**Hand-over note: ring feeder for a teaching cell**

A technical college runs a small robot cell that assembles bicycle pumps. Students still lay each piston's rubber ring by hand. The college wants a compressed-air feeder station that gives out one ring at a time from a hand-filled stack and holds it under an upright guide. The robot pushes the pump piston down the guide into the ring and lifts both out. They need one station, with no repeats planned.

- **Ring:** nitrile, 24 mm outside (24.5 at most), 14 mm bore, 3 mm thick, about 1 g. One filling holds at least 24. Never two at once.
- **Piston:** up to 24 mm across. Its tip, 15 mm across, stands up to 15 mm below the ring.
- **Table:** four holes on 284 x 76 mm, for M6 bolts from below.
- **Robot:** its vertical axis lies on the centre line, 10 mm inside the right-hand pair of holes. The guide's mouth is 190 mm above the table, and everything else stays lower. The ring store keeps 50 mm clear of the axis, for the gripper.
- **Guide:** students want to take up some play at the mouth on the spot. Rings must still pass.
- **Air:** 6 bar, dry. Two 6 mm tubes arrive across the table from behind, one live with the signal on, the other with it off. The cell's valve stands elsewhere. With the signal off, the station returns to rest.
- **Control:** the controller has no free inputs, so it times the movement.
- **Speed:** feeding up to 200 mm/s, set by hand.
- **Size:** at most 520 mm long, loose tubes aside, and 2 kg with a full store, because it is carried to a cupboard.
- **Handling:** whatever sticks out must survive a 100 N push by hand.

It works indoors, in a dry room. The cell's guard keeps hands away in operation, and its stop button vents the air.

## Design

The work itself is light. Twenty-four rings weigh 24 x 1.1 g = 26 g, so even sticky rubber drags with well under 1 N; I allow 5 N. What shapes the station is separating soft rings, meeting a fixed robot axis, and surviving students' hands.

**Taking one ring off the stack**

I consider a turning disc with a pocket and a straight pusher. With the store at its nearest, the disc's pocket circle is about 76 mm across, so the disc is over 100 mm wide and needs a bearing and a rotary drive. A pusher needs one air cylinder and a groove. I take the pusher.

The rings stand in an upright magazine over a groove 4 mm deep. The lowest ring, 3 mm thick, passes under the magazine block with 1 mm to spare. A 2.5 mm tongue follows it and carries the stack, which sinks only 0.5 mm. At least 1.5 mm of the next ring's thickness then stays behind the block's edge. The nose is hollowed to a 12.2 mm radius to centre the ring, and a 0.8 mm bevel helps it under the next one.

No weight presses on the stack. The largest ring's diagonal is √(24.5² + 3²) = 24.7 mm in a 25 mm bore, so a tilted ring can't wedge. It can still turn on edge if dropped in singly, so rings go in as a stack. Between bed and cap there is 94.5 mm, room for 31.

**Stroke and cylinder**

The magazine block reaches 26 mm from its axis, so the 50 mm clearance asks for at least 76 mm between store and guide. An 80 mm cylinder would leave only 4 mm for the nose to withdraw, even with the store as close as the gripper allows. I take a 100 mm stroke: 82 mm for feeding and 18 mm idle. The block then stands 56 mm from the robot's axis.

A 12 mm bore gives 113 mm² x 0.6 MPa = 68 N out and 51 N back. A 16 mm bore would give 121 N, more than the tongue is sure to stand: taken as a pinned strut 98 mm long it buckles at π² x 2800 x 32.6 / 98² = 94 N. Stalled at 68 N, it sees 1.1 MPa directly and 9.8 MPa from the rod's line lying 3.75 mm above its middle. Acetal yields at about 65 MPa, so it carries that easily.

Folding the cylinder back beside the channel would shorten the station, but put the thrust off the pusher's line. In line, everything measures 467 mm, so I leave it straight. The cylinder is a bought ISO 6432 unit with bumpers, a bronze rod bush and its own seals. Its rod is ordered 13 mm longer than standard, because 18 mm of thread and 4 mm of spanner flats won't fit on the 19 mm that a standard rod shows beyond the nose.

**A rod that must not steer**

Screwed straight into the pusher, the rod would pass every height error of foot and bed into the slide. So it carries a brass T-nut that floats in a slot under the pusher's boss: 0.75 mm to each side, 0.5 mm up and 1 mm down. Only the channel guides the pusher. A thin nut jams on the brass, clear of the plastic. With it loose, turning the rod by its flats corrects the stroke's end for the cylinder's tolerances, by 3 mm back or 2 mm forward. Correctly set, the boss stops 2 mm short of the magazine block.

**The channel**

Channel, pusher, blocks, tubes and cap are acetal, which slides dry and machines well. An aluminium channel would add about 0.3 kg and take the estimated 1.75 kg past the limit. For one station I mill and turn from bar; moulds make no sense.

The channel is 303 x 40 x 25 mm. Bed, groove, cylinder step and top are milled in one set-up, so the gate and rod height don't depend on the bar. The rod runs 5 mm above the bed, but its nut's corners reach 5.8 mm, so a track 2 mm deep runs down the middle. It stops before the stack and starts again beyond it, so the rings stand on a full floor.

**Under the robot**

The groove ends in a half-round seat that stops a ring 0.3 mm past the guide's axis. A 16 mm hole below takes the piston's tip, with 21 mm down to the plate. A funnel leads the ring up into the 25.5 mm bore.

The guide is a tube pressed into a tall block. Two 0.5 mm slits and a band clamp narrow the mouth. Even with both slits shut it measures 25 mm, and the largest ring passes with 0.5 mm to spare. A steel spacer between the clamp's ears stops them after about 0.5 mm, so nobody can crush the tube.

**Base and air**

The plate is 5 mm aluminium, about 0.5 kg; in steel it would weigh nearly 1.5 kg and break the mass limit. It is a laser-cut blank with drilled holes. Three sawn bars lift it 12 mm, so both tied tubes, 8 mm high, pass underneath. The end bars hold the M6 threads for the table.

One tube feeds the front port and pulls the rod home when the signal is off. The other passes a bought one-way needle valve, then a 4 mm tube to the rear port. I throttle the air going in: after a stop the cylinder is empty, and throttled exhaust would not hold the first stroke back. The knob faces the front. There are no sensors or cables.

**Assembly and service**

The channel is screwed to the plate from below, then the bars go on. Cylinder, foot, nose nut, rod nut and T-nut go in as one group, with the foot held against two lugs on the channel while its screws are drawn. The pusher drops over the T-nut. The two blocks follow with their tubes already pressed in, then valve, fittings and air tubes. One screw frees the magazine for cleaning, and a refill only needs the cap off.

**Check against the brief**

- Store of 24: met, 31 fit. One ring at a time: met by the gate's sizes, as long as the robot has taken the last ring before the next stroke; nothing on the station checks that, so the robot's program must hold the stroke until then.
- Piston: met, 25 mm at the narrowest mouth, with a 16 mm hole 21 mm deep for the tip.
- Table holes and robot axis: met, 284 x 76 mm and 10 mm inside. Mouth at 190 mm: met; the next highest piece, the clamp, ends at 170 mm. Store clearance: met, 56 mm.
- Play at the mouth: the ears close about 0.5 mm; what that takes out of the bore is to be tested.
- Air tubes: met, 8 mm high in a 12 mm gap. Return to rest: met, 51 N against 5 N. No inputs: met, no sensors; the full stroke takes 0.5 s at 200 mm/s.
- 200 mm/s: expected at about one turn of the needle, to be tested.
- Length: met, 467 mm. Mass: estimated at 1.75 kg, to be weighed.
- 100 N by hand: to be tested, chiefly at the cylinder's tail. There it makes 17.7 N·m at the foot. The section under the nose hole is 37 mm wide and 4 mm thick, which gives 180 MPa against 235. Across the screw holes only 32 mm are left, and 16.9 N·m gives 198 MPa. The barrel sees 15.3 N·m behind its front head, or 196 MPa against about 205 for soft 304. The acetal step's edge may see about 50 MPa for the moment, close to its limit. Unless the maker confirms a harder barrel and the step stays undented, a bracket from the plate must hold the rear head. On the guide's mouth, the push loads each of the two block screws with at most 100 x 166 / 5.5 / 2 = 1.5 kN, or 34 MPa under its head.

Some weak spots stay open. The T-nut's wall is only 1 mm at its flats, so its lock nut wants a light hand; the torque is still to be worked out. The pusher is open and can nip a finger, so the station relies on the cell's guard. The return stroke isn't throttled on the station, so the cell's valve needs a restrictor on its exhaust, still to be agreed with the college. The first return after a stop also needs a one-way throttle feeding the front port. Nothing reports an empty store or a short stroke. The controller must count strokes from each refill; sensing a short one would take an input, and the controller has none free.

design.py (build123d, millimetres) builds the pieces and their assembly, and ends with product, the parts list, where each made piece names the folder of its shop programs. Its other words: bodies: what moves as one, the first standing still; joins: how the copies of a body hold; joints: a tree, each at 0 in the pose drawn; holds_by: the pair that keeps a setting, or hand, or load; lifts_off: kept on by its weight, or free to be pulled out; stops: copies that meet at the end of a range; followers: pushed along until they touch; cables: drawn only; order: each copy with the way it comes from, and how far; show: about six seconds of the product at work; in_place: wound, tied or threaded where it sits; yearly: how many are made in a year; spec: the ratings, loads, sizes and flows of such a product; drives: what moves each axis; tools: tool points with their payload. Part 1 of 2:

FILE: design.py
"""Pneumatic part feeder: a cylinder pushes the lowest gasket of a magazine along a channel to a seat under a guide tube."""
from math import acos, atan2, copysign, cos, hypot, radians, sin, sqrt, tan

from build123d import *


# Fasteners and fits
PITCH = {4: 0.7, 5: 0.8, 6: 1}  # ISO metric coarse
CORE = {4: 3.3, 5: 4.2, 6: 5}  # tap drills
CLEAR = {4: 4.5, 5: 5.5, 6: 6.6}  # ISO 273 medium
SINK = {4: 9.4, 5: 11.2}  # countersinks for ISO 2009 M4 and ISO 10642 M5
SLOTTED_HEAD_D = 8.4  # ISO 2009 M4
DRILL_POINT = 118
CORNER_SCREW_L, CHANNEL_SCREW_L, BAR_SCREW_L, FOOT_SCREW_L, BLOCK_SCREW_L, VALVE_BOLT_L = 12, 16, 30, 25, 25, 25
CLAMP_SCREW_L = 16
LEAD_IN, EDGE, RIM = 1, 0.5, 0.3  # chamfers: where a piece enters, where a hand meets, on a tube's rim
PRESS = 0.1  # the tubes are so much larger than their sockets
PRESS_LEAD = 1.5  # length of the taper on each tube's foot

# The work: a flat nitrile gasket of a bicycle pump's piston
GASKET_D, GASKET_BORE, GASKET_T, GASKETS = 24, 14, 3, 24  # 24.5 across at the most

# Base plate on three bars; x runs from the plate's left edge, y from its middle
PLATE_L, PLATE_W, PLATE_T, PLATE_R = 300, 125, 5, 1
BAR_W, BAR_H, MIDDLE_BAR_X = 16, 12, 174
DECK = BAR_H + PLATE_T
CORNER_Y = 56
TABLE_HOLE_Y = 38  # M6 in the end bars, for bolts up through the cell's table
CHANNEL_SCREW_X, BAR_SCREW_Y = (55, 250), 11  # M5 from below
M5_TAPPED, M5_DRILLED = 14.5, 16

# Stations on the feed line
MAGAZINE_X, RECEIVER_X = 200, 282
FEED = RECEIVER_X - MAGAZINE_X
STROKE = 100

# Channel; x counts from the plate's left edge, heights from the deck
CHANNEL_L, CHANNEL_W, CHANNEL_H = 303, 40, 25
STEP_H, BED_X = 6, 24  # the cylinder's foot stands on a step, milled in one set-up with the bed
GROOVE_W, GATE, WALLS_X = 25.4, 4, 118  # the gate passes one gasket and holds back the second
BED = CHANNEL_H - GATE
TRACK_W, TRACK_DEPTH = 12, 2  # pusher and gasket ride on the two lands beside it; the rod's nut turns and runs in it
TRACK_END, TRACK_X = 156, MAGAZINE_X + 20  # between these the stack stands on a full floor
TRACKS = [(BED_X, TRACK_END), (TRACK_X, RECEIVER_X)]
FURROW_W, FURROW_DEPTH = 3, 0.5  # along the middle of the second track
SEAT_PLAY = 0.3  # the seat stops a gasket so far past the guide's axis
SEAT_X = RECEIVER_X + GASKET_D / 2 + SEAT_PLAY - GROOVE_W / 2
RELIEF_D = 16  # under the seat, for the tip of the pump's piston
BITE_X, BITE_R = 17, 17.5  # room for the cylinder's nose
LUG_IN, LUG_OUT, LUG_TOP, LUG_R = 9, 14, 16, 5.5  # two lugs under the nose nut set the foot square to the groove
SIDE_SCREW_Z, SIDE_SCREW_PITCH = 12.5, 30
M6_TAPPED, M6_DRILLED = 17, 20

# Bought foot for an ISO 6432 cylinder of 12 mm bore: axis 20 high, holes 5.5 and 32 apart, nose hole 16.1
BRACKET_X, BRACKET_W, BRACKET_T, BRACKET_BEND_R = 17, 43, 4, 2
BRACKET_AXIS, BRACKET_TOP_R, NOSE_HOLE = 20, 13, 16.1
FOOT_L, FOOT_HOLE, FOOT_HOLE_Y = 22, 12, 16
BEND_TOP = BRACKET_T + BRACKET_BEND_R
ROD_Z = STEP_H + BRACKET_AXIS
FLANK_DROP = BRACKET_AXIS - BEND_TOP  # the flanks run from the end of the bend to touch the round top
FLANK_ANGLE = acos(BRACKET_TOP_R / hypot(BRACKET_W / 2, FLANK_DROP)) - atan2(FLANK_DROP, BRACKET_W / 2)
FLANK_Y, FLANK_Z = BRACKET_TOP_R * cos(FLANK_ANGLE), BRACKET_AXIS + BRACKET_TOP_R * sin(FLANK_ANGLE)

# Pusher
PUSHER_X, PUSHER_W, TONGUE_T = 71, 25, 2.5
BOSS_L, BOSS_H, BOSS_BLEND = 19, 11, 4
NOSE_R, NOSE_DEPTH, NOSE_LEAD = 12.2, 6, 0.8  # the hollow nose centres the gasket, and its bevel slips under the next
REACH = MAGAZINE_X - GASKET_D / 2 - PUSHER_X
ROD_ENGAGED = 11  # turning the rod by its flats sets the stroke's end, 3 back or 2 forward, for the cylinder's tolerances

# Floating coupling: a brass T-nut on the rod, in a T-slot under the pusher's boss, so that only the channel guides the pusher
TEE_D, TEE_L, TEE_NECK_D, TEE_FLATS, TEE_EDGE = 14, 8, 9, 8, 0.25
SLOT_WALL, SLOT_R, NUT_GAP = 6, 2, 0.3  # the rod's nut jams on the T-nut and stays clear of the plastic
END_FLOAT, SIDE_FLOAT, TOP_FLOAT = 0.2, 0.75, 0.5  # and the T-nut is 1 above the bed
TEE_NECK_L = NUT_GAP + SLOT_WALL + END_FLOAT
SLOT_W, SLOT_H = TEE_NECK_D + 2 * SIDE_FLOAT, ROD_Z - BED + TEE_FLATS / 2 + TOP_FLOAT
POCKET_L, POCKET_W = TEE_L + END_FLOAT, TEE_D + 2 * (SIDE_FLOAT + SLOT_R)

# Magazine
SADDLE_PLAY = 0.6  # behind the channel: each block's front leg bears on it
MAG_BLOCK_L, MAG_BLOCK_W, MAG_BLOCK_D, MAG_BLOCK_LOW, MAG_BLOCK_TOP = 52, 60, 66, 1, 39
MAG_D, MAG_TOP = 35, 125.5
MAG_BORE, MAG_SOCKET = 25, 11
MAG_L = MAG_TOP - MAG_BLOCK_TOP + MAG_SOCKET
CAP_D, CAP_T, BUTTON_D, BUTTON_H = 36, 7, 10.5, 2
SPIGOT_D, SPIGOT_L = 24.7, 10
TAPE_W, TAPE_T, TAPE_Z = 12, 0.2, (39, 70, 102)

# Receiver
REC_BLOCK_L, REC_BLOCK_W, REC_BLOCK_LOW, REC_BLOCK_TOP = 42, 64, 6, 65
REC_D, REC_BORE, REC_TOP = 32, 25.5, 173  # the mouth is 25 across with its slits shut
FUNNEL_W, FUNNEL_ANGLE = 1, 30  # leads the gasket up into the bore
REC_SOCKET = 15
REC_L = REC_TOP - REC_BLOCK_TOP + REC_SOCKET
NOTCH_X, NOTCH_W, NOTCH_L, NOTCH_ANGLE = 18.5, 4, 14, -40
NOTCH_DEPTH = 6
SLIT_W, SLIT_ANGLE = 0.5, 12
SLIT_L, SAW_D, SAW_PAST = 45, 50, 1  # the slits run out below the clamp
CLAMP_Z, CLAMP_W, CLAMP_T, CLAMP_BEND_R = 133, 20, 1.5, 1.5
CLAMP_R = (REC_D + PRESS) / 2
CLAMP_OPEN, CLAMP_FLAT = 21, 1.7  # the ring ends so many degrees short of the gap, and runs on straight
EAR_END, EAR_HOLE, COLLAR_H = 31, 25.5, 1.2
EAR_ROOT = (CLAMP_R + CLAMP_T + CLAMP_BEND_R) * cos(radians(CLAMP_OPEN)) + CLAMP_FLAT * sin(radians(CLAMP_OPEN))
EAR_FACE = (CLAMP_R + CLAMP_T + CLAMP_BEND_R) * sin(radians(CLAMP_OPEN)) - CLAMP_FLAT * cos(radians(CLAMP_OPEN)) - CLAMP_BEND_R
SPACER_D, SPACER_BORE, SPACER_L = 10, 6.4, 4  # the ears close 0.5 onto it, at a pull of 150 N; it takes the rest of the screw's force

# Cylinder, ISO 6432: nose M16x1.5, rod M6, ports M5; x counts from the front head's shoulder
SHOULDER_X = BRACKET_X - BRACKET_T
BORE, BARREL_D, BELL_D, BELL_L, ROD_D, ROD_THREAD = 12, 13.3, 16, 7, 6, 18
HEAD_D, HEAD_L, HEAD_FLAT, HEAD_BEVEL, NOSE_D, NOSE_L = 20, 17, 8, 1.5, 16, 19
SHOULDER_L = 4  # the flats stop so far short of the shoulder, which bears on the foot all round
NOSE_TIP_D, NOSE_TIP_L = 12, 2
NOSE_NUT_AF, NOSE_NUT_T, NOSE_NUT_TURN = 22, 7, 18
ROD_NUT_AF, ROD_NUT_T = 10, 3  # ISO 4035 M6
ROD_FLATS, ROD_FLATS_L = 5, 4
PORT_X, PORT_LEAN = 11, 47
PORT_DEPTH, PORT_BORE, STUD_L = 4.5, 2.5, 4.5
PLUG_D, PLUG_L, ROD_WAY = 14, 5, 8  # each head's plug in the barrel's rolled end
PISTON_L, BUMPER_T, PISTON_PLAY, ROD_PLAY, BUSH_PLAY = 14, 1, 0.2, 0.4, 0.06
CUP_W, CUP_H, CUP_FLARE = 3, 2, 0.25  # each lip stands so far into the face that it seals
BUSH_D, BUSH_L, ROD_SEAL_X, BUMPER_D, PISTON_THREAD = 8, 12, 1, 11.5, 4
TAIL_L, TAIL_FLATS, TAIL_EYE, TAIL_EYE_X = 17, 12, 6, 10
FRONT_WALL = -HEAD_L - PLUG_L
REAR_WALL = FRONT_WALL - STROKE - PISTON_L - 2 * BUMPER_T
REAR_SHOULDER = REAR_WALL - PLUG_L - HEAD_L
PISTON_X = FRONT_WALL - BUMPER_T - FEED - PISTON_L
ROD_L = PUSHER_X + ROD_ENGAGED - SHOULDER_X - PISTON_X

# One-way flow regulator, ports G1/8; x runs along its ports, the knob points to -y
VALVE_X, VALVE_Y, VALVE_TURN = 100.5, -41.3, -3.5
VALVE_L, VALVE_H, VALVE_BACK, VALVE_WAIST, VALVE_FRONT, VALVE_FRONT_L = 41, 20, 8, -5, -19, 25
VALVE_AXIS, VALVE_PORTS, VALVE_BOSS_D, VALVE_BEVEL = 10, 46, 17, 2
VALVE_PLUG_AF, VALVE_PLUG_Y, VALVE_BOLT_X, VALVE_BOLT_Y = 18, 11, 10.5, -10
VALVE_PIN_D, VALVE_PIN_L, INDENT_D, INDENT_DEPTH = 1.5, 4, 5.5, 0.3
NECK_D, NECK_Y, KNOB_D, KNOB_Y, KNOB_L, KNOB_R, KNOB_TURN = 10, -27, 13, -22, 20, 2, -25
SKIRT_D, SKIRT_L, KNOB_TIP_D, GRUB_D, GRUB_PITCH, GRUB_KEY = 14, 5, 12, 2.5, 0.45, 1.3
SKIRT_BORE = NECK_D + ROD_PLAY
GRUB_L = (SKIRT_D - SKIRT_BORE) / 2
FLUTES, FLUTE_R, FLUTE_DEPTH = 8, 1.5, 0.25
G18_D, G18_PITCH, G18_L, G18_DEPTH = 9.73, 0.907, 6.5, 7
SEAT_D, SEAT_Y, CHAMBER_D, CHAMBER_L, WAY_D = 1.5, 1.5, 10, 6, 3
CHECK_D, CHECK_BORE, CHECK_T, RETURN_D = 9, 4, 1, 1.5
NEEDLE_D, NEEDLE_PITCH, NEEDLE_LIFT, NEEDLE_OUT = 6, 0.5, 0.5, 2.5  # it stands one turn open, of six
METER_L, METER_TAPER = 2, 1 / 30  # each of the first four turns opens 0.04 mm2, which is 200 mm/s of feed

# Push-in fittings, air tubes, markers and ties
TUBE_D, THIN_TUBE_D = 6, 4
FITTING_AF, FITTING_HEX, FITTING_D, FITTING_L = 13, 5, 11.5, 11
BANJO_D, BANJO_L, BANJO_EYE, BANJO_ARM, BANJO_SWING = 11, 13.5, 9, 19, -15
BANJO_SEAT, BANJO_HEAD_D, BANJO_HEAD_H, BANJO_SLOT = 0.5, 9, 4, 1
ELBOW_D, ELBOW_EYE, ELBOW_ARM, ELBOW_LEAN = 9, 9.8, 14, 18
RING_T, RING_RIM, SOCKET_L = 1.5, 2.2, 9
STEM_T, STEM_L, BARB = 0.6, 4, 0.4  # release rings and swivels snap in behind a barb
SEAL_T, G18_SEAL, M5_SEAL = 1, (13, 9.9), (8, 5.1)  # each fitting comes with a flat nylon sealing ring
MARKER_D, MARKER_L, TIE_W, TIE_T, TIE_HEAD = 9.5, 5, 2.5, 1, 3.6
BARREL_TIE_X, THIN_TUBE_LEAN, PAIR = -18, 95, 6.2

LOW = (Align.CENTER, Align.CENTER, Align.MIN)
HIGH = (Align.CENTER, Align.CENTER, Align.MAX)


def half_section(points, plane=Plane.XZ):
    """A closed outline to revolve or extrude."""
    with BuildSketch(plane) as outline:
        with BuildLine():
            Polyline(*points, close=True)
        make_face()
    return outline.sketch


def hexagon(across_flats, plane=Plane.XY):
    with BuildSketch(plane) as outline:
        RegularPolygon(across_flats / 2, 6, major_radius=False)
    return outline.sketch


def tapped_hole(size, tapped, drilled):
    """What a blind tapped hole takes away below z = 0, with the drill's point."""
    core = CORE[size] / 2
    point = core / tan(radians(DRILL_POINT / 2))
    with BuildPart() as hole:
        revolve(half_section([(0, 0), (size / 2, 0), (size / 2, -tapped), (core, -tapped), (core, -drilled), (0, -drilled - point)]), Axis.Z)
    return hole.part


def socket_section(top, socket_d, depth, bore):
    """A tube's socket and the bore below it, each with its lead-in."""
    outer, inner, floor = socket_d / 2, bore / 2, top - depth
    return half_section([(0, top), (outer + EDGE, top), (outer, top - EDGE), (outer, floor), (inner + EDGE, floor), (inner, floor - EDGE), (inner, CHANNEL_H), (0, CHANNEL_H)])


def tube_section(socket_d, bore, length):
    """A tube's wall, with a taper at its foot that starts it in the socket."""
    outer, inner = (socket_d + PRESS) / 2, bore / 2
    return half_section([(inner, RIM), (inner + RIM, 0), (outer - EDGE, 0), (outer, PRESS_LEAD), (outer, length - RIM), (outer - RIM, length), (inner + RIM, length), (inner, length - RIM)])


def saddle_section(low):
    """The slot by which a block sits on the channel, with a lead-in on each leg."""
    front, back = -CHANNEL_W / 2, CHANNEL_W / 2 + SADDLE_PLAY
    return half_section([(front - LEAD_IN, low), (front, low + LEAD_IN), (front, CHANNEL_H), (back, CHANNEL_H), (back, low + LEAD_IN), (back + LEAD_IN, low)], Plane.YZ)


# Hole patterns that two pieces share
VALVE_PLACE = Location((VALVE_X, VALVE_Y, DECK), (0, 0, VALVE_TURN))
CORNER_HOLES = [(x, y) for x in (BAR_W / 2, PLATE_L - BAR_W / 2) for y in (-CORNER_Y, CORNER_Y)]
FOOT_HOLES = [(BRACKET_X - FOOT_HOLE, y) for y in (-FOOT_HOLE_Y, FOOT_HOLE_Y)]
CHANNEL_HOLES = [(x, 0) for x in CHANNEL_SCREW_X]
MIDDLE_HOLES = [(MIDDLE_BAR_X, y) for y in (-BAR_SCREW_Y, BAR_SCREW_Y)]
VALVE_HOLES = [tuple((VALVE_PLACE * Pos(x, VALVE_BOLT_Y)).position)[:2] for x in (-VALVE_BOLT_X, VALVE_BOLT_X)]
RECEIVER_SCREWS = (-SIDE_SCREW_PITCH / 2, SIDE_SCREW_PITCH / 2)
SIDE_HOLES = [MAGAZINE_X] + [RECEIVER_X + x for x in RECEIVER_SCREWS]
END_BAR_HOLES = {4: [(0, y) for y in (-CORNER_Y, CORNER_Y)], 5: [(x - BAR_W / 2, y) for x, y in FOOT_HOLES], 6: [(0, y) for y in (-TABLE_HOLE_Y, TABLE_HOLE_Y)]}


# ---------------------------------------------------------------- made pieces
def make_base_plate():
    with BuildPart() as plate:
        with BuildSketch():
            RectangleRounded(PLATE_L, PLATE_W, PLATE_R, align=(Align.MIN, Align.CENTER))
        extrude(amount=PLATE_T)
        with Locations(Plane.XY.offset(PLATE_T)):
            with Locations(*CORNER_HOLES):
                CounterSinkHole(CLEAR[4] / 2, SINK[4] / 2, counter_sink_angle=90)
            with Locations(*FOOT_HOLES, *MIDDLE_HOLES):
                Hole(CLEAR[5] / 2)
            with Locations(*VALVE_HOLES):
                Hole(4 / 2)  # M4
        with Locations(*[Location((x, y, 0), (180, 0, 0)) for x, y in CHANNEL_HOLES]):
            CounterSinkHole(CLEAR[5] / 2, SINK[5] / 2, counter_sink_angle=90)
    return plate.part


def make_end_bar():
    with BuildPart() as bar:
        Box(BAR_W, PLATE_W, BAR_H, align=LOW)
        for size, places in END_BAR_HOLES.items():
            with Locations(*places):
                Hole(size / 2)  # M4, M5, M6
    return bar.part


def make_middle_bar():
    with BuildPart() as bar:
        Box(BAR_W, PLATE_W, BAR_H, align=LOW)
        with Locations(*[Location((0, y, 0), (180, 0, 0)) for _, y in MIDDLE_HOLES]):
            CounterSinkHole(CLEAR[5] / 2, SINK[5] / 2, counter_sink_angle=90)
    return bar.part


def make_channel():
    m5, m6 = tapped_hole(5, M5_TAPPED, M5_DRILLED), tapped_hole(6, M6_TAPPED, M6_DRILLED)
    with BuildPart() as channel:
        Box(CHANNEL_L, CHANNEL_W, CHANNEL_H, align=(Align.MIN, Align.CENTER, Align.MIN))
        # open bed, then the groove, whose round end is the gasket's seat
        with BuildSketch(Plane.XY.offset(BED)) as groove:
            Rectangle(WALLS_X, CHANNEL_W, align=(Align.MIN, Align.CENTER))
            with Locations((WALLS_X, 0)):
                Rectangle(SEAT_X - WALLS_X, GROOVE_W, align=(Align.MIN, Align.CENTER))
            with Locations((SEAT_X, 0)):
                Circle(GROOVE_W / 2)
            chamfer([v for v in groove.vertices() if abs(v.X - WALLS_X) < EDGE and abs(v.Y) < GROOVE_W / 2 + EDGE], LEAD_IN)
        extrude(amount=GATE, mode=Mode.SUBTRACT)
        # track and furrow
        with BuildSketch(Plane.XY.offset(BED)):
            for start, end in TRACKS:
                SlotCenterPoint(((start + end) / 2, 0), (end, 0), TRACK_W)
        extrude(amount=-TRACK_DEPTH, mode=Mode.SUBTRACT)
        with BuildSketch(Plane.XY.offset(BED - TRACK_DEPTH)):
            SlotCenterPoint(((TRACK_X + RECEIVER_X) / 2, 0), (RECEIVER_X, 0), FURROW_W)
        extrude(amount=-FURROW_DEPTH, mode=Mode.SUBTRACT)
        # bite for the cylinder's nose, down to the lugs
        with BuildSketch(Plane.XY.offset(LUG_TOP)):
            Rectangle(BED_X, CHANNEL_W, align=(Align.MIN, Align.CENTER))
            with Locations((BITE_X, 0)):
                Circle(BITE_R)
        extrude(amount=CHANNEL_H, mode=Mode.SUBTRACT)
        # step for the foot, whose upright bears on the lugs' ends; the nose nut hangs between them
        with BuildSketch(Plane.XY.offset(STEP_H)) as step:
            Rectangle(BED_X, 2 * CHANNEL_W, align=(Align.MIN, Align.CENTER))
            with Locations((BRACKET_X, 0)):
                Rectangle(BED_X, 2 * LUG_OUT, align=(Align.MIN, Align.CENTER), mode=Mode.SUBTRACT)
            fillet([v for v in step.vertices().group_by(Axis.X)[-1] if abs(v.Y) < CHANNEL_W / 2], LUG_R)
            SlotCenterPoint((BRACKET_X, 0), (BED_X, 0), 2 * LUG_IN)
        extrude(amount=CHANNEL_H, mode=Mode.SUBTRACT)
        # the foot's screws pass in slots that are open to the flanks
        with BuildSketch():
            for x, y in FOOT_HOLES:
                SlotCenterPoint((x, copysign(CHANNEL_W / 2, y)), (x, y), CLEAR[5])
        extrude(amount=STEP_H, mode=Mode.SUBTRACT)
        with Locations((RECEIVER_X, 0)):
            Hole(RELIEF_D / 2)
        with Locations(*[Location((x, y, 0), (180, 0, 0)) for x, y in CHANNEL_HOLES + MIDDLE_HOLES]):
            add(m5, mode=Mode.SUBTRACT)
        with Locations(*[Location((x, -CHANNEL_W / 2, SIDE_SCREW_Z), (90, 0, 0)) for x in SIDE_HOLES]):
            add(m6, mode=Mode.SUBTRACT)
    return channel.part


def pusher_outline():
    with BuildSketch() as outline:
        Rectangle(REACH + NOSE_DEPTH, PUSHER_W, align=(Align.MIN, Align.CENTER))
        with Locations((REACH + NOSE_R, 0)):
            Circle(NOSE_R, mode=Mode.SUBTRACT)
    return outline.sketch


def make_pusher():
    outline = pusher_outline()
    with BuildPart() as pusher:
        extrude(outline, TONGUE_T)
        chamfer([edge for edge in pusher.edges().group_by(Axis.Z)[-1] if edge.center().X > REACH - EDGE], NOSE_LEAD)
        with BuildSketch():
            Rectangle(BOSS_L, PUSHER_W, align=(Align.MIN, Align.CENTER))
        extrude(amount=BOSS_H)
        fillet(pusher.edges().filter_by(Axis.Y).filter_by_position(Axis.X, BOSS_L, BOSS_L).sort_by(Axis.Z)[0], BOSS_BLEND)
        # T-slot, open below, with a lead-in: the pusher drops over the T-nut
        with BuildSketch():
            Rectangle(SLOT_WALL, SLOT_W, align=(Align.MIN, Align.CENTER))
            with Locations((SLOT_WALL, 0)):
                RectangleRounded(POCKET_L, POCKET_W, SLOT_R, align=(Align.MIN, Align.CENTER))
        extrude(amount=SLOT_H, mode=Mode.SUBTRACT)
        chamfer([edge for edge in pusher.edges().group_by(Axis.Z)[0] if EDGE < edge.center().X < BOSS_L], EDGE)
    return pusher.part


def make_rod_coupling():
    with BuildPart() as tee:
        Cylinder(TEE_NECK_D / 2, TEE_NECK_L, align=LOW)
        with Locations((0, 0, TEE_NECK_L)):
            Cylinder(TEE_D / 2, TEE_L, align=LOW)
        chamfer(tee.edges().filter_by(GeomType.CIRCLE).group_by(SortBy.RADIUS)[-1], TEE_EDGE)
        Box(TEE_FLATS, 2 * TEE_D, TEE_NECK_L + TEE_L, align=LOW, mode=Mode.INTERSECT)
        Hole(ROD_D / 2)  # M6
    return tee.part


def make_magazine_block():
    with BuildPart() as block:
        with BuildSketch(Plane.XY.offset(MAG_BLOCK_LOW)):
            Rectangle(MAG_BLOCK_L, MAG_BLOCK_W)
            Circle(MAG_BLOCK_D / 2, mode=Mode.INTERSECT)
        extrude(amount=MAG_BLOCK_TOP - MAG_BLOCK_LOW)
        chamfer(block.edges().group_by(Axis.Z)[-1], EDGE)
        extrude(saddle_section(MAG_BLOCK_LOW), MAG_BLOCK_L, both=True, mode=Mode.SUBTRACT)
        revolve(socket_section(MAG_BLOCK_TOP, MAG_D, MAG_SOCKET, MAG_BORE), Axis.Z, mode=Mode.SUBTRACT)
        with Locations(Location((0, -MAG_BLOCK_W / 2, SIDE_SCREW_Z), (90, 0, 0))):
            Hole(CLEAR[6] / 2, MAG_BLOCK_W / 2)
    return block.part


def make_receiver_block():
    with BuildPart() as block:
        with BuildSketch(Plane.XY.offset(REC_BLOCK_LOW)):
            Rectangle(REC_BLOCK_L, REC_BLOCK_W)
        extrude(amount=REC_BLOCK_TOP - REC_BLOCK_LOW)
        chamfer(block.edges().group_by(Axis.Z)[-1], EDGE)
        extrude(saddle_section(REC_BLOCK_LOW), REC_BLOCK_L, both=True, mode=Mode.SUBTRACT)
        revolve(socket_section(REC_BLOCK_TOP, REC_D, REC_SOCKET, REC_BORE), Axis.Z, mode=Mode.SUBTRACT)
        with Locations((0, 0, CHANNEL_H)):
            Cone(REC_BORE / 2 + FUNNEL_W, REC_BORE / 2, FUNNEL_W / tan(radians(FUNNEL_ANGLE)), align=LOW, mode=Mode.SUBTRACT)
        # slanted notch through the socket's end wall
        with BuildSketch(Plane.XY.offset(REC_BLOCK_TOP)):
            with Locations((NOTCH_X, 0)):
                SlotCenterToCenter(NOTCH_L, NOTCH_W, rotation=NOTCH_ANGLE)
        extrude(amount=-NOTCH_DEPTH, mode=Mode.SUBTRACT)
        with Locations(*[Location((x, -REC_BLOCK_W / 2, SIDE_SCREW_Z), (90, 0, 0)) for x in RECEIVER_SCREWS]):
            Hole(CLEAR[6] / 2, REC_BLOCK_W / 2)
    return block.part


def make_magazine_tube():
    with BuildPart() as tube:
        revolve(tube_section(MAG_D, MAG_BORE, MAG_L), Axis.Z)
    return tube.part


def make_receiver_tube():
    with BuildPart() as tube:
        revolve(tube_section(REC_D, REC_BORE, REC_L), Axis.Z)
        # two slits, which the clamp draws shut at the mouth; the largest gasket still passes with 0.5 to spare
        with BuildSketch(Plane.XZ):
            with Locations(*[(side * (REC_BORE / 2 - SAW_PAST + SAW_D / 2), REC_L) for side in (-1, 1)]):
                SlotCenterToCenter(2 * SLIT_L, SAW_D, rotation=90)
        extrude(amount=SLIT_W / 2, both=True, mode=Mode.SUBTRACT)
    return tube.part


def make_cap():
    with BuildPart() as cap:
        Cylinder(CAP_D / 2, CAP_T, align=LOW)
        Cylinder(BUTTON_D / 2, CAP_T + BUTTON_H, align=LOW)
        Cylinder(SPIGOT_D / 2, SPIGOT_L, align=HIGH)
        rims = cap.edges().filter_by(GeomType.CIRCLE)
        chamfer([*rims.group_by(SortBy.RADIUS)[-1], rims.sort_by(Axis.Z)[-1]], EDGE)
        chamfer(cap.edges().filter_by(GeomType.CIRCLE).sort_by(Axis.Z)[0], LEAD_IN)
    return cap.part


def make_band_clamp():
    out = Vector(-cos(radians(CLAMP_OPEN)), sin(radians(CLAMP_OPEN)))
    on = Vector(-out.Y, out.X) * CLAMP_FLAT
    with BuildPart() as clamp:
        with BuildSketch():
            with BuildLine():
                for radius, ear in ((CLAMP_R, EAR_FACE - CLAMP_T), (CLAMP_R + CLAMP_T, EAR_FACE)):
                    ThreePointArc((radius, 0), (0, radius), out * radius)
                    Line(out * radius, out * radius + on)
                    TangentArc(out * radius + on, (-EAR_ROOT, ear), tangent=on)
                    Line((-EAR_ROOT, ear), (-EAR_END, ear))
                Line((-EAR_END, EAR_FACE - CLAMP_T), (-EAR_END, EAR_FACE))
                mirror(about=Plane.XZ)
            make_face()
        extrude(amount=CLAMP_W)
        # the front ear has a drawn collar tapped M6 and no nut: 2.7 of thread, good for 4 kN; the rear ear has a clearance hole
        with Locations(Location((-EAR_HOLE, -EAR_FACE, CLAMP_W / 2), (90, 0, 0))):
            Cylinder((6 + CLAMP_T) / 2, COLLAR_H, align=LOW)
            Cylinder(6 / 2, 2 * EAR_FACE, mode=Mode.SUBTRACT)
        with Locations(Location((-EAR_HOLE, EAR_FACE, CLAMP_W / 2), (90, 0, 0))):
            Cylinder(CLEAR[6] / 2, 2 * EAR_FACE, mode=Mode.SUBTRACT)
    return clamp.part


# ---------------------------------------------------------------- the cylinder, bought as one unit
def make_barrel():
    """Stainless tube whose belled ends are rolled onto the heads' plugs."""
    front, rear = -HEAD_L, REAR_WALL - PLUG_L
    bell = [(PLUG_L, BORE / 2), (PLUG_L, PLUG_D / 2), (0, PLUG_D / 2), (0, BELL_D / 2), (PLUG_L - EDGE, BELL_D / 2), (BELL_L, BARREL_D / 2)]
    with BuildPart() as barrel:
        revolve(half_section([(front - x, r) for x, r in bell] + [(rear + x, r) for x, r in bell[::-1]], Plane.XY), Axis.X)
    return barrel.part


def head_blank(nose_l):
    """A head with its nose toward +x, its plug toward -x, and an M5 port on a flat toward +z."""
    with BuildPart() as head:
        revolve(half_section([(FRONT_WALL, 0), (FRONT_WALL, PLUG_D / 2), (-HEAD_L, PLUG_D / 2), (-HEAD_L, HEAD_D / 2 - HEAD_BEVEL), (HEAD_BEVEL - HEAD_L, HEAD_D / 2), (0, HEAD_D / 2),
                              (0, NOSE_D / 2), (nose_l - LEAD_IN, NOSE_D / 2), (nose_l, NOSE_D / 2 - LEAD_IN), (nose_l, 0)], Plane.XY), Axis.X)
        with Locations(*[Rot(turn, 0, 0) * Pos(-HEAD_L / 2 - SHOULDER_L, 0, HEAD_FLAT) for turn in (0, 180)]):
            Box(HEAD_L, HEAD_D, HEAD_D, align=LOW, mode=Mode.SUBTRACT)
        with Locations((-PORT_X, 0, HEAD_FLAT)):
            Hole(5 / 2, PORT_DEPTH)  # M5
            Hole(PORT_BORE / 2, HEAD_FLAT)
    return head.part


def make_front_head():
    blank = head_blank(NOSE_L - NOSE_TIP_L)
    rod, cup = (ROD_D + ROD_PLAY) / 2, ROD_D / 2 + CUP_H
    with BuildPart() as head:
        add(blank)
        Cylinder(NOSE_TIP_D / 2, NOSE_L, rotation=(0, 90, 0), align=LOW)
        chamfer(head.edges().sort_by(Axis.X)[-1], EDGE)
        # air way round the rod, the seal's groove and the bush's seat
        revolve(half_section([(FRONT_WALL, 0), (FRONT_WALL, ROD_WAY / 2), (-PORT_X + PORT_BORE / 2, ROD_WAY / 2), (-PORT_X + PORT_BORE / 2, rod), (ROD_SEAL_X, rod), (ROD_SEAL_X, cup), (ROD_SEAL_X + CUP_W, cup),
                              (ROD_SEAL_X + CUP_W, rod), (NOSE_L - BUSH_L, rod), (NOSE_L - BUSH_L, BUSH_D / 2), (NOSE_L, BUSH_D / 2), (NOSE_L, 0)], Plane.XY), Axis.X, mode=Mode.SUBTRACT)
    return head.part


def make_rear_head():
    blank = head_blank(TAIL_L)
    with BuildPart() as head:
        add(blank)
        with Locations(Location((FRONT_WALL, 0, 0), (0, -90, 0))):
            Hole(ROD_WAY / 4, -FRONT_WALL - PORT_X + PORT_BORE)
        with Locations(*[Rot(turn, 0, 0) * Pos(TAIL_L, 0, TAIL_FLATS / 2) for turn in (90, 270)]):
            Box(2 * TAIL_L - TAIL_EYE, HEAD_D, HEAD_D, align=LOW, mode=Mode.SUBTRACT)
        with Locations(Location((TAIL_EYE_X, 0, 0), (90, 0, 0))):
            Hole(TAIL_EYE / 2)
    return head.part


def ring(outer, inner, length):
    with BuildPart() as part:
        with BuildSketch():
            Circle(outer / 2)
            Circle(inner / 2, mode=Mode.SUBTRACT)
        extrude(amount=length)
    return part.part


def u_cup(inner_d):
    """A lip seal that opens toward +z."""
    r, lip = inner_d / 2, CUP_H / 4
    with BuildPart() as cup:
        revolve(half_section([(r, 0), (r + CUP_H, 0), (r + CUP_H + CUP_FLARE, CUP_W), (r + CUP_H - lip, CUP_W), (r + CUP_H / 2, CUP_W / 2), (r + lip, CUP_W), (r - CUP_FLARE, CUP_W)]), Axis.Z)
    return cup.part


def make_rod_seal():
    return u_cup(ROD_D)


def make_piston_seal():
    return u_cup(BORE - 2 * CUP_H)


def make_rod_bush():
    return ring(BUSH_D, ROD_D + BUSH_PLAY, BUSH_L)  # sintered bronze


def make_bumper():
    return ring(BUMPER_D, ROD_WAY, BUMPER_T)


def make_piston():
    with BuildPart() as piston:
        Cylinder((BORE - PISTON_PLAY) / 2, PISTON_L, align=LOW)
        Hole(PISTON_THREAD / 2)
        for z in (CUP_H, PISTON_L - CUP_H - CUP_W):
            with BuildSketch(Plane.XY.offset(z)):
                Circle(BORE / 2)
                Circle(BORE / 2 - CUP_H, mode=Mode.SUBTRACT)
            extrude(amount=CUP_W, mode=Mode.SUBTRACT)
    return piston.part


def make_piston_rod():
    with BuildPart() as rod:
        Cylinder(PISTON_THREAD / 2, PISTON_L, align=LOW)
        with Locations((0, 0, PISTON_L)):
            Cylinder(ROD_D / 2, ROD_L - PISTON_L, align=LOW)
        chamfer(rod.edges().sort_by(Axis.Z)[-1], EDGE)
        with Locations(*[(side * (ROD_FLATS + ROD_D) / 2, 0, ROD_L - ROD_THREAD) for side in (-1, 1)]):
            Box(ROD_D, ROD_D, ROD_FLATS_L, align=HIGH, mode=Mode.SUBTRACT)
    return rod.part


# ---------------------------------------------------------------- the regulator, bought as one unit
def make_regulator_body():
    half, front, plug = VALVE_L / 2, VALVE_FRONT_L / 2, bevelled_hexagon(VALVE_PLUG_AF, VALVE_PLUG_Y)
    with BuildPart() as body:
        extrude(half_section([(-half, VALVE_BACK), (-half, VALVE_WAIST), (-front, VALVE_FRONT), (front, VALVE_FRONT), (half, VALVE_WAIST), (half, VALVE_BACK)], Plane.XY), VALVE_H, dir=(0, 0, 1))
        chamfer(body.edges().group_by(Axis.Z)[0] + body.edges().group_by(Axis.Z)[-1], VALVE_BEVEL)
        with Locations((0, 0, VALVE_AXIS)):
            Cylinder(VALVE_BOSS_D / 2, VALVE_PORTS, rotation=(0, 90, 0))
            chamfer(body.edges().group_by(Axis.X)[0] + body.edges().group_by(Axis.X)[-1], LEAD_IN)
            add(plug, rotation=(-90, 0, 0))
            Cylinder(NECK_D / 2, -NECK_Y, rotation=(90, 0, 0), align=LOW)
        with Locations((-VALVE_BOLT_X, VALVE_BOLT_Y), (VALVE_BOLT_X, VALVE_BOLT_Y)):
            Hole(CLEAR[4] / 2)
        with Locations((0, VALVE_BOLT_Y, VALVE_H)):
            Hole(VALVE_PIN_D / 2, VALVE_PIN_L)
        # each port leads to the chamber on one side of the seat
        for side in (-1, 1):
            floor = Vector(side * (VALVE_PORTS / 2 - G18_DEPTH), 0, VALVE_AXIS)
            middle = Vector(0, -side * (SEAT_Y + CHAMBER_L / 2 + EDGE), VALVE_AXIS)
            with Locations(Plane(floor, z_dir=(side, 0, 0))):
                Cylinder(G18_D / 2, VALVE_L, align=LOW, mode=Mode.SUBTRACT)
            with Locations(Plane(middle, z_dir=floor - middle)):
                Cylinder(WAY_D / 2, (floor - middle).length + LEAD_IN, align=LOW, mode=Mode.SUBTRACT)
            with Locations(Plane((0, -side * SEAT_Y, VALVE_AXIS), z_dir=(0, -side, 0))):
                Cylinder(CHAMBER_D / 2, CHAMBER_L, align=LOW, mode=Mode.SUBTRACT)
        # the seat, the needle's thread, and two return holes under the check washer
        with Locations(Location((0, 0, VALVE_AXIS), (90, 0, 0))):
            Cylinder(SEAT_D / 2, 2 * SEAT_Y, mode=Mode.SUBTRACT)
            with Locations((0, 0, SEAT_Y)):
                Cylinder(NEEDLE_D / 2, -NECK_Y, align=LOW, mode=Mode.SUBTRACT)
            with Locations(*[(0, side * (CHECK_D + CHECK_BORE) / 4, 0) for side in (-1, 1)]):
                Cylinder(RETURN_D / 2, 2 * SEAT_Y, mode=Mode.SUBTRACT)
    return body.part


def make_check_washer():
    return ring(CHECK_D, CHECK_BORE, CHECK_T)  # lifts for the return stroke


def make_needle():
    """z runs outward from the seat's mouth; a slim taper meters the air in the seat's bore, and the cone behind it shuts the seat after NEEDLE_LIFT."""
    tip, end = NEEDLE_LIFT - METER_L, -KNOB_Y + KNOB_L - SEAT_Y - KNOB_D / 2
    with BuildPart() as needle:
        revolve(half_section([(0, tip), ((SEAT_D - METER_L * METER_TAPER) / 2, tip), (SEAT_D / 2, NEEDLE_LIFT), (NEEDLE_D / 2, NEEDLE_LIFT + (NEEDLE_D - SEAT_D) / 2), (NEEDLE_D / 2, end), (0, end)]), Axis.Z)
    return needle.part


def make_knob():
    with BuildPart() as knob:
        revolve(half_section([(0, 0), (SKIRT_D / 2 - EDGE, 0), (SKIRT_D / 2, EDGE), (SKIRT_D / 2, SKIRT_L), (KNOB_D / 2, SKIRT_L + EDGE), (KNOB_TIP_D / 2, KNOB_L), (0, KNOB_L)]), Axis.Z)
        fillet(knob.edges().sort_by(Axis.Z)[-1], KNOB_R)
        with PolarLocations(KNOB_TIP_D / 2 + FLUTE_R - FLUTE_DEPTH, FLUTES):
            with Locations((0, 0, SKIRT_L + 2 * LEAD_IN)):
                Cylinder(FLUTE_R, KNOB_L, align=LOW, mode=Mode.SUBTRACT)
        Cylinder(SKIRT_BORE / 2, KNOB_Y - NECK_Y + NEEDLE_LIFT + EDGE, align=LOW, mode=Mode.SUBTRACT)
        Cylinder(NEEDLE_D / 2, KNOB_L - KNOB_D / 2, align=LOW, mode=Mode.SUBTRACT)
        with Locations((0, 0, SKIRT_L / 2)):
            Cylinder(GRUB_D / 2, SKIRT_D, rotation=(-90, 0, 0), align=LOW, mode=Mode.SUBTRACT)
    return knob.part


def make_knob_screw():
    """Run in against the body's neck, it locks the setting."""
    with BuildPart() as screw:
        Cylinder(GRUB_D / 2, GRUB_L, align=HIGH)
        extrude(hexagon(GRUB_KEY), -GRUB_L / 2, mode=Mode.SUBTRACT)
    return screw.part


def make_regulator_pin():
    with BuildPart() as pin:
        Cylinder(VALVE_PIN_D / 2, VALVE_PIN_L, align=HIGH)
    return pin.part


# ---------------------------------------------------------------- fittings: z = 0 on the sealing ring
def barbed_stem(bore):
    """A hollow stem below z = 0 with a barb at its end."""
    r = bore / 2 + STEM_T
    with BuildPart() as stem:
        revolve(half_section([(bore / 2, 0), (r, 0), (r, LEAD_IN - STEM_L), (r + BARB, LEAD_IN - STEM_L), (r, -STEM_L), (bore / 2, -STEM_L)]), Axis.Z)
    return stem.part


def make_sealing_ring(outer, inner):
    return ring(outer, inner, SEAL_T)


def make_release_ring(tube_d):
    stem = barbed_stem(tube_d)
    with BuildPart() as collar:
        Cylinder(tube_d / 2 + RING_RIM, RING_T, align=LOW)
        Hole(tube_d / 2)
        add(stem)
    return collar.part


def make_straight_fitting():
    stem = barbed_stem(TUBE_D)
    with BuildPart() as fitting:
        extrude(hexagon(FITTING_AF), FITTING_HEX)
        Cylinder(FITTING_D / 2, FITTING_L, align=LOW)
        chamfer(fitting.edges().sort_by(Axis.Z)[-1], EDGE)
        Cylinder(G18_D / 2, G18_L, align=HIGH)
        Hole(THIN_TUBE_D / 2)
        with Locations((0, 0, FITTING_L)):
            Hole(TUBE_D / 2, SOCKET_L)
            add(stem, mode=Mode.SUBTRACT)
    return fitting.part


def make_stud(across_flats, thread_d, thread_l):
    """The threaded foot of a swivel elbow."""
    stem = barbed_stem(WAY_D)
    with BuildPart() as stud:
        extrude(hexagon(across_flats), FITTING_HEX)
        Cylinder(thread_d / 2, thread_l, align=HIGH)
        Hole(WAY_D / 2)
        with Locations(Location((0, 0, FITTING_HEX), (180, 0, 0))):
            add(stem)
    return stud.part


def make_elbow_body():
    """It swivels on its stud; the socket points along +x."""
    swivel, stem = barbed_stem(WAY_D), barbed_stem(THIN_TUBE_D)
    with BuildPart() as elbow:
        with Locations(Location((-ELBOW_D / 2, 0, ELBOW_EYE), (0, 90, 0))):
            Cylinder(ELBOW_D / 2, ELBOW_ARM + ELBOW_D / 2, align=LOW)
        fillet(elbow.faces().sort_by(Axis.X)[0].edges(), ELBOW_D / 4)
        with Locations((0, 0, FITTING_HEX)):
            Cylinder(ELBOW_D / 2 - LEAD_IN, ELBOW_EYE - FITTING_HEX, align=LOW)
            Cylinder(WAY_D / 2, ELBOW_EYE - FITTING_HEX + WAY_D / 2, align=LOW, mode=Mode.SUBTRACT)
        with Locations(Location((0, 0, FITTING_HEX), (180, 0, 0))):
            add(swivel, mode=Mode.SUBTRACT)
        with Locations(Location((ELBOW_ARM, 0, ELBOW_EYE), (0, 90, 0))):
            Hole(THIN_TUBE_D / 2, SOCKET_L)
            Hole(PORT_BORE / 2, ELBOW_ARM)
            add(stem, mode=Mode.SUBTRACT)
    return elbow.part


def make_banjo_bolt():
    with BuildPart() as bolt:
        Cylinder(5 / 2, STUD_L, align=HIGH)  # M5
        Cylinder(BANJO_HEAD_D / 2, BANJO_SEAT, align=LOW)
        Cylinder(TUBE_D / 2, BANJO_SEAT + BANJO_L, align=LOW)
        with Locations((0, 0, BANJO_SEAT + BANJO_L)):
            Cylinder(BANJO_HEAD_D / 2, BANJO_HEAD_H, align=LOW)
        chamfer(bolt.edges().sort_by(Axis.Z)[-1], EDGE)
        # the driver's slot lies sunk in the head
        with Locations((0, 0, BANJO_SEAT + BANJO_L + BANJO_HEAD_H)):
            Hole(BANJO_HEAD_D / 3, BANJO_SLOT)
            Box(BANJO_HEAD_D / 2, BANJO_SLOT, 2 * BANJO_SLOT, rotation=(0, 0, 30), align=HIGH, mode=Mode.SUBTRACT)
        with Locations((0, 0, BANJO_SEAT + BANJO_EYE + WAY_D / 2)):
            Cylinder(PORT_BORE / 2, 2 * BANJO_L, align=HIGH, mode=Mode.SUBTRACT)
        with Locations(Location((0, 0, BANJO_SEAT + BANJO_EYE), (0, 90, 0))):
            Cylinder(PORT_BORE / 2 - EDGE / 2, BANJO_D, align=LOW, mode=Mode.SUBTRACT)
    return bolt.part


def make_banjo_body():
    """The socket points along +x."""
    stem = barbed_stem(TUBE_D)
    with BuildPart() as banjo:
        Cylinder(BANJO_D / 2, BANJO_L, align=LOW)
        with Locations(Location((0, 0, BANJO_EYE), (0, 90, 0))):
            Cylinder(BANJO_HEAD_D / 2 - EDGE, BANJO_ARM, align=LOW)
        with Locations(Location((BANJO_ARM, 0, BANJO_EYE), (0, 90, 0))):
            Cylinder(FITTING_D / 2, BANJO_ARM - BANJO_D / 2 - EDGE, align=HIGH)
            Hole(TUBE_D / 2, SOCKET_L)
            Hole(WAY_D / 2, BANJO_ARM)
            add(stem, mode=Mode.SUBTRACT)
        Hole(TUBE_D / 2)
    return banjo.part


# ---------------------------------------------------------------- small bought pieces
def make_foot_bracket():
    run, y, z = BRACKET_W / 2, FLANK_Y, FLANK_Z
    with BuildPart() as bracket:
        with BuildSketch(Plane.XZ):
            with BuildLine():
                FilletPolyline((-FOOT_L, 0), (0, 0), (0, 2 * BRACKET_AXIS), radius=BRACKET_BEND_R + BRACKET_T)
                FilletPolyline((-FOOT_L, BRACKET_T), (-BRACKET_T, BRACKET_T), (-BRACKET_T, 2 * BRACKET_AXIS), radius=BRACKET_BEND_R)
                Line((-FOOT_L, 0), (-FOOT_L, BRACKET_T))
                Line((-BRACKET_T, 2 * BRACKET_AXIS), (0, 2 * BRACKET_AXIS))
            make_face()
        extrude(amount=BRACKET_W / 2, both=True)
        with BuildSketch(Plane.YZ):
            with BuildLine():
                Polyline((-y, z), (-run, BEND_TOP), (-run, 0), (run, 0), (run, BEND_TOP), (y, z))
                ThreePointArc((y, z), (0, BRACKET_AXIS + BRACKET_TOP_R), (-y, z))
            make_face()
        extrude(amount=FOOT_L, both=True, mode=Mode.INTERSECT)
        with Locations(Location((0, 0, BRACKET_AXIS), (0, 90, 0))):
            Hole(NOSE_HOLE / 2)
        with Locations((-FOOT_HOLE, -FOOT_HOLE_Y), (-FOOT_HOLE, FOOT_HOLE_Y)):
            Hole(CLEAR[5] / 2)
    return bracket.part


def make_clamp_spacer():
    return ring(SPACER_D, SPACER_BORE, SPACER_L)


def make_marker():
    with BuildPart() as marker:
        Cylinder(MARKER_D / 2 - EDGE, MARKER_L, align=LOW)
        Box(MARKER_D / 2, MARKER_D, MARKER_L, align=(Align.MIN, Align.CENTER, Align.MIN))
        fillet(marker.edges().filter_by(Axis.Z).group_by(Axis.X)[-1], 2 * LEAD_IN)
        Hole(TUBE_D / 2)
    return marker.part


def make_tie(first_d, second_d, apart):
    """A cable tie round two tubes; the second lies toward +x, and the lock beyond it."""
    lean = acos((first_d - second_d) / 2 / apart)
    with BuildPart() as tie:
        with BuildSketch():
            for grow, mode in ((TIE_T, Mode.ADD), (0, Mode.SUBTRACT)):
                a, b = first_d / 2 + grow, second_d / 2 + grow
                Circle(a, mode=mode)
                with Locations((apart, 0)):
                    Circle(b, mode=mode)
                Polygon((a * cos(lean), -a * sin(lean)), (apart + b * cos(lean), -b * sin(lean)), (apart + b * cos(lean), b * sin(lean)), (a * cos(lean), a * sin(lean)), align=None, mode=mode)
        extrude(amount=TIE_W / 2, both=True)
        with Locations((apart + second_d / 2 + TIE_T / 4, 0)):
            Box(TIE_HEAD, TIE_HEAD, TIE_HEAD, align=(Align.MIN, Align.CENTER, Align.CENTER))
    return tie.part


def make_tape():
    return ring(MAG_D + PRESS + 2 * TAPE_T, MAG_D + PRESS, TAPE_W)


def make_gasket():
    return ring(GASKET_D, GASKET_BORE, GASKET_T)


def shank(d, length):
    """The lower half of a screw's section, with its chamfered tip."""
    tip = 0.6 * PITCH[d]
    return [(d / 2, tip - length), (d / 2 - tip, -length), (0, -length)]


def make_cap_screw(d, length):
    """ISO 4762."""
    head, key = {5: (8.5, 4), 6: (10, 5)}[d]
    with BuildPart() as screw:
        revolve(half_section([(0, d), (0.45 * head, d), (head / 2, 0.9 * d), (head / 2, 0), (d / 2, 0), *shank(d, length)]), Axis.Z)
        extrude(hexagon(key, Plane.XY.offset(d)), -0.55 * d, mode=Mode.SUBTRACT)
    return screw.part


def make_countersunk_screw(d, length):
    """ISO 10642 M5 with a socket, or ISO 2009 M4 with a slot."""
    with BuildPart() as screw:
        revolve(half_section([(0, 0), (SINK[d] / 2, 0), (d / 2, (d - SINK[d]) / 2), *shank(d, length)]), Axis.Z)
        if d == 5:
            extrude(hexagon(3), -2.2, mode=Mode.SUBTRACT)
        else:
            Cylinder(SLOTTED_HEAD_D / 2, length, align=HIGH, mode=Mode.INTERSECT)
            Box(SINK[d], 1.2, 1.1, align=HIGH, mode=Mode.SUBTRACT)
    return screw.part


def bevelled_hexagon(across_flats, height):
    corner = across_flats / sqrt(3)
    bevel = (corner - across_flats / 2) * tan(radians(30))
    with BuildPart() as head:
        extrude(hexagon(across_flats), height)
        revolve(half_section([(0, 0), (across_flats / 2, 0), (corner, bevel), (corner, height - bevel), (across_flats / 2, height), (0, height)]), Axis.Z, mode=Mode.INTERSECT)
    return head.part


def make_hex_bolt(length):
    """ISO 4017 M4, with an indented head."""
    head = bevelled_hexagon(7, 2.8)
    with BuildPart() as bolt:
        add(head)
        with Locations(bolt.faces().sort_by(Axis.Z)[-1]):
            Hole(INDENT_D / 2, INDENT_DEPTH)
        revolve(half_section([(0, 0), (2, 0), *shank(4, length)]), Axis.Z)
    return bolt.part


def make_nut(d, across_flats, height):
    blank = bevelled_hexagon(across_flats, height)
    with BuildPart() as nut:
        add(blank)
        Hole(d / 2)
    return nut.part


# ---------------------------------------------------------------- places
ALONG_X, BACK_X, TO_FRONT, TO_BACK, UPSIDE_DOWN = Rot(0, 90, 0), Rot(0, -90, 0), Rot(90, 0, 0), Rot(-90, 0, 0), Rot(180, 0, 0)
ROD_LINE = Pos(0, 0, DECK + ROD_Z)
CYLINDER = ROD_LINE * Pos(SHOULDER_X, 0, 0) * Rot(PORT_LEAN, 0, 0)
REAR_HEAD = CYLINDER * Pos(REAR_SHOULDER, 0, 0) * Rot(0, 0, 180)
BANJO = CYLINDER * Pos(-PORT_X, 0, HEAD_FLAT + SEAL_T) * Rot(0, 0, BANJO_SWING - 90)
BANJO_MOUTH = BANJO * Pos(BANJO_ARM, 0, BANJO_SEAT + BANJO_EYE) * ALONG_X
REAR_ELBOW = REAR_HEAD * Pos(-PORT_X, 0, HEAD_FLAT + SEAL_T) * Rot(0, 0, 180)
REAR_MOUTH = REAR_ELBOW * Pos(ELBOW_ARM, 0, ELBOW_EYE) * ALONG_X
EAR_LINE = Pos(RECEIVER_X - EAR_HOLE, 0, DECK + CLAMP_Z + CLAMP_W / 2) * TO_BACK
VALVE_CENTRE = VALVE_PLACE * Pos(0, 0, VALVE_AXIS)
KNOB = VALVE_CENTRE * Pos(0, KNOB_Y, 0) * TO_FRONT * Rot(0, 0, KNOB_TURN)
STRAIGHT = VALVE_CENTRE * Pos(-VALVE_PORTS / 2 - SEAL_T, 0, 0) * BACK_X
STRAIGHT_MOUTH = STRAIGHT * Pos(0, 0, FITTING_L)
ELBOW = VALVE_CENTRE * Pos(VALVE_PORTS / 2 + SEAL_T, 0, 0) * ALONG_X * Rot(0, 0, 180 - ELBOW_LEAN)
ELBOW_MOUTH = ELBOW * Pos(ELBOW_ARM, 0, ELBOW_EYE) * ALONG_X
BARREL_TIE = ROD_LINE * Pos(BARREL_TIE_X, 0, 0) * Rot(THIN_TUBE_LEAN, 0, 0) * BACK_X
TIE_APART = (BARREL_D + THIN_TUBE_D) / 2 + 0.1

# The two 6 mm tubes lie side by side on the table: x, y and heading of the pair
PAIR_ROUTE = [(51, -112, -19), (103, -119.5, 1), (159, -105, 27), (210, -62, 55), (229, 5, 90), (222, 72, 106), (196, 123, 128), (186, 135, 131)]

PAIR_PLACES = [Location((x, y, TUBE_D / 2 + TIE_T), (0, 0, heading)) for x, y, heading in PAIR_ROUTE]
PAIR_TIES = [place * Rot(0, 0, turn) * Pos(-PAIR / 2, 0) * TO_FRONT for place, turn in ((PAIR_PLACES[0], 90), (PAIR_PLACES[-2], -90))]
# Free bends of the tubes: point and heading; behind the station they run on to the cell's valve
RETURN_BEND = [((-14, -58, 13), (0.1, -1, -0.55)), ((9, -93, 4), (0.75, -0.66, 0))]
FEED_BEND = [((30, -47, 25), (-0.8, -0.6, -0.08)), ((14.5, -75, 15), (0, -1, -0.5)), ((32, -100.5, 5), (0.85, -0.53, -0.08))]
THIN_ARC = [((110, -25, 61), (-1, 0.25, 0)), ((54, -18.5, 52), (-1, 0.03, -0.17)), ((14, -17, 44), (-1, 0.12, -0.15)), ((-3, -12.5, 42.5), (-1, 0.33, -0.03))]
THIN_RUN = [((-60, -10.5, 46), (-1, -0.06, 0.12))]  # it ends in an elbow on the rear port


def spot(place, z=0):
    return [round(v, 3) for v in (place * Pos(0, 0, z)).position]


def way(place, sense=1):
    return [round(sense * v, 4) for v in Plane(place).z_dir]


def leaving(mouth, straight):
    """A tube from the floor of a fitting's socket, straight out through its ring and marker."""
    return [["frame", spot(mouth, z), way(mouth)] for z in (-SOCKET_L, straight)]


def entering(mouth, straight):
    return [["frame", spot(mouth, z), way(mouth, -1)] for z in (straight, -SOCKET_L)]


def bends(points):
    return [["frame", list(point), list(heading)] for point, heading in points]


def beside(side):
    return [["frame", spot(place * Pos(0, side * PAIR / 2)), way(place * ALONG_X)] for place in PAIR_PLACES]


if __name__ == "__main__":
    end_bar, gasket, tape, marker, bumper = make_end_bar(), make_gasket(), make_tape(), make_marker(), make_bumper()
    piston_seal, elbow_body, pair_tie = make_piston_seal(), make_elbow_body(), make_tie(TUBE_D, TUBE_D, PAIR)
    corner_screw, channel_screw, bar_screw = make_countersunk_screw(4, CORNER_SCREW_L), make_countersunk_screw(5, CHANNEL_SCREW_L), make_countersunk_screw(5, BAR_SCREW_L)
    foot_screw, block_screw, valve_bolt = make_cap_screw(5, FOOT_SCREW_L), make_cap_screw(6, BLOCK_SCREW_L), make_hex_bolt(VALVE_BOLT_L)
    g18_ring, m5_ring = make_sealing_ring(*G18_SEAL), make_sealing_ring(*M5_SEAL)
    block_fronts = [MAG_BLOCK_W / 2, REC_BLOCK_W / 2, REC_BLOCK_W / 2]
    assembly = Compound(children=[
        Location((0, 0, BAR_H)) * make_base_plate(),  # Base plate-1
        Location((BAR_W / 2, 0, 0)) * end_bar,  # End bar-1
        Location((PLATE_L - BAR_W / 2, 0, 0), (0, 0, 180)) * end_bar,  # End bar-2
        Location((MIDDLE_BAR_X, 0, 0)) * make_middle_bar(),  # Middle bar-1
        *[Location((x, y, DECK), (0, 0, 25)) * corner_screw for x, y in CORNER_HOLES],  # Corner screw
        Location((0, 0, DECK)) * make_channel(),  # Channel-1
        *[Pos(x, y, BAR_H) * UPSIDE_DOWN * channel_screw for x, y in CHANNEL_HOLES],  # Channel screw
        *[Pos(x, y, 0) * UPSIDE_DOWN * bar_screw for x, y in MIDDLE_HOLES],  # Bar screw
        Location((BRACKET_X, 0, DECK + STEP_H)) * make_foot_bracket(),  # Foot bracket-1
        *[Location((x, y, DECK + STEP_H + BRACKET_T)) * foot_screw for x, y in FOOT_HOLES],  # Foot screw
        CYLINDER * make_barrel(),  # Cylinder barrel-1
        CYLINDER * make_front_head(),  # Cylinder front head-1
        REAR_HEAD * make_rear_head(),  # Cylinder rear head-1
        CYLINDER * Pos(NOSE_L - BUSH_L, 0, 0) * ALONG_X * make_rod_bush(),  # Rod bush-1
        CYLINDER * Pos(ROD_SEAL_X + CUP_W, 0, 0) * BACK_X * make_rod_seal(),  # Rod seal-1
        CYLINDER * Pos(FRONT_WALL, 0, 0) * BACK_X * bumper,  # Bumper-1
        CYLINDER * Pos(REAR_WALL, 0, 0) * ALONG_X * bumper,  # Bumper-2
        CYLINDER * Pos(PISTON_X, 0, 0) * ALONG_X * make_piston(),  # Piston-1
        CYLINDER * Pos(PISTON_X + PISTON_L - CUP_H - CUP_W, 0, 0) * ALONG_X * piston_seal,  # Piston seal-1
        CYLINDER * Pos(PISTON_X + CUP_H + CUP_W, 0, 0) * BACK_X * piston_seal,  # Piston seal-2
        CYLINDER * Pos(PISTON_X, 0, 0) * ALONG_X * make_piston_rod(),  # Piston rod-1
        ROD_LINE * Pos(BRACKET_X, 0, 0) * Rot(NOSE_NUT_TURN, 0, 0) * ALONG_X * make_nut(NOSE_D, NOSE_NUT_AF, NOSE_NUT_T),  # Nose nut-1
        ROD_LINE * Pos(PUSHER_X - NUT_GAP, 0, 0) * Rot(90, 0, 0) * BACK_X * make_nut(ROD_D, ROD_NUT_AF, ROD_NUT_T),  # Rod nut-1
        ROD_LINE * Pos(PUSHER_X - NUT_GAP, 0, 0) * ALONG_X * make_rod_coupling(),  # Rod coupling-1
        Location((PUSHER_X, 0, DECK + BED)) * make_pusher(),  # Pusher-1
        Location((MAGAZINE_X, 0, DECK)) * make_magazine_block(),  # Magazine block-1
        Location((MAGAZINE_X, 0, DECK + MAG_TOP - MAG_L)) * make_magazine_tube(),  # Magazine tube-1
        *[Location((MAGAZINE_X, 0, DECK + z)) * tape for z in TAPE_Z],  # Tape band
        Location((MAGAZINE_X, 0, DECK + MAG_TOP)) * make_cap(),  # Cap-1
        *[Location((MAGAZINE_X, 0, DECK + BED + k * GASKET_T)) * gasket for k in range(GASKETS)],  # Gasket
        Location((RECEIVER_X, 0, DECK)) * make_receiver_block(),  # Receiver block-1
        Location((RECEIVER_X, 0, DECK + REC_TOP - REC_L), (0, 0, SLIT_ANGLE)) * make_receiver_tube(),  # Receiver tube-1
        *[Pos(x, -front, DECK + SIDE_SCREW_Z) * TO_FRONT * block_screw for x, front in zip(SIDE_HOLES, block_fronts)],  # Block screw
        Location((RECEIVER_X, 0, DECK + CLAMP_Z)) * make_band_clamp(),  # Band clamp-1
        EAR_LINE * Pos(0, 0, CLAMP_T - EAR_FACE) * make_clamp_spacer(),  # Clamp spacer-1
        EAR_LINE * Pos(0, 0, EAR_FACE) * make_cap_screw(6, CLAMP_SCREW_L),  # Clamp screw-1
        VALVE_PLACE * make_regulator_body(),  # Regulator body-1
        VALVE_CENTRE * Pos(0, SEAT_Y, 0) * TO_BACK * make_check_washer(),  # Check washer-1
        VALVE_CENTRE * Pos(0, -SEAT_Y, 0) * TO_FRONT * make_needle(),  # Needle-1
        KNOB * make_knob(),  # Regulator knob-1
        KNOB * Pos(0, SKIRT_D / 2, SKIRT_L / 2) * TO_BACK * make_knob_screw(),  # Knob screw-1
        VALVE_PLACE * Pos(0, VALVE_BOLT_Y, VALVE_H) * make_regulator_pin(),  # Regulator pin-1
        *[Location((x, y, DECK + VALVE_H), (0, 0, 10)) * valve_bolt for x, y in VALVE_HOLES],  # Regulator bolt
        STRAIGHT * make_straight_fitting(),  # Straight fitting-1
        STRAIGHT_MOUTH * make_release_ring(TUBE_D),  # Straight fitting ring-1
        ELBOW * make_stud(FITTING_AF, G18_D, G18_L),  # Elbow stud-1
        ELBOW * elbow_body,  # Elbow body-1
        ELBOW_MOUTH * make_release_ring(THIN_TUBE_D),  # Elbow ring-1
        REAR_ELBOW * make_stud(BANJO_HEAD_D, 5, STUD_L),  # Rear elbow stud-1
        REAR_ELBOW * elbow_body,  # Rear elbow body-1
        REAR_MOUTH * make_release_ring(THIN_TUBE_D),  # Rear elbow ring-1
        BANJO * make_banjo_bolt(),  # Banjo bolt-1
        BANJO * Pos(0, 0, BANJO_SEAT) * make_banjo_body(),  # Banjo body-1
        BANJO_MOUTH * make_release_ring(TUBE_D),  # Banjo ring-1
        *[port * Pos(0, 0, -SEAL_T) * g18_ring for port in (STRAIGHT, ELBOW)],  # Regulator sealing ring
        *[port * Pos(0, 0, -SEAL_T) * m5_ring for port in (BANJO, REAR_ELBOW)],  # Cylinder sealing ring
        BANJO_MOUTH * Pos(0, 0, RING_T + EDGE) * Rot(0, 0, 180) * marker,  # Tube marker-1
        STRAIGHT_MOUTH * Pos(0, 0, RING_T + EDGE) * marker,  # Tube marker-2
        *[place * pair_tie for place in PAIR_TIES],  # Tube tie
        BARREL_TIE * make_tie(BARREL_D, THIN_TUBE_D, TIE_APART),  # Barrel tie-1
    ])


def thread(male, d, pitch, start, end):
    return {"male": male, "d": d, "pitch": pitch, "from": list(start), "to": list(end)}
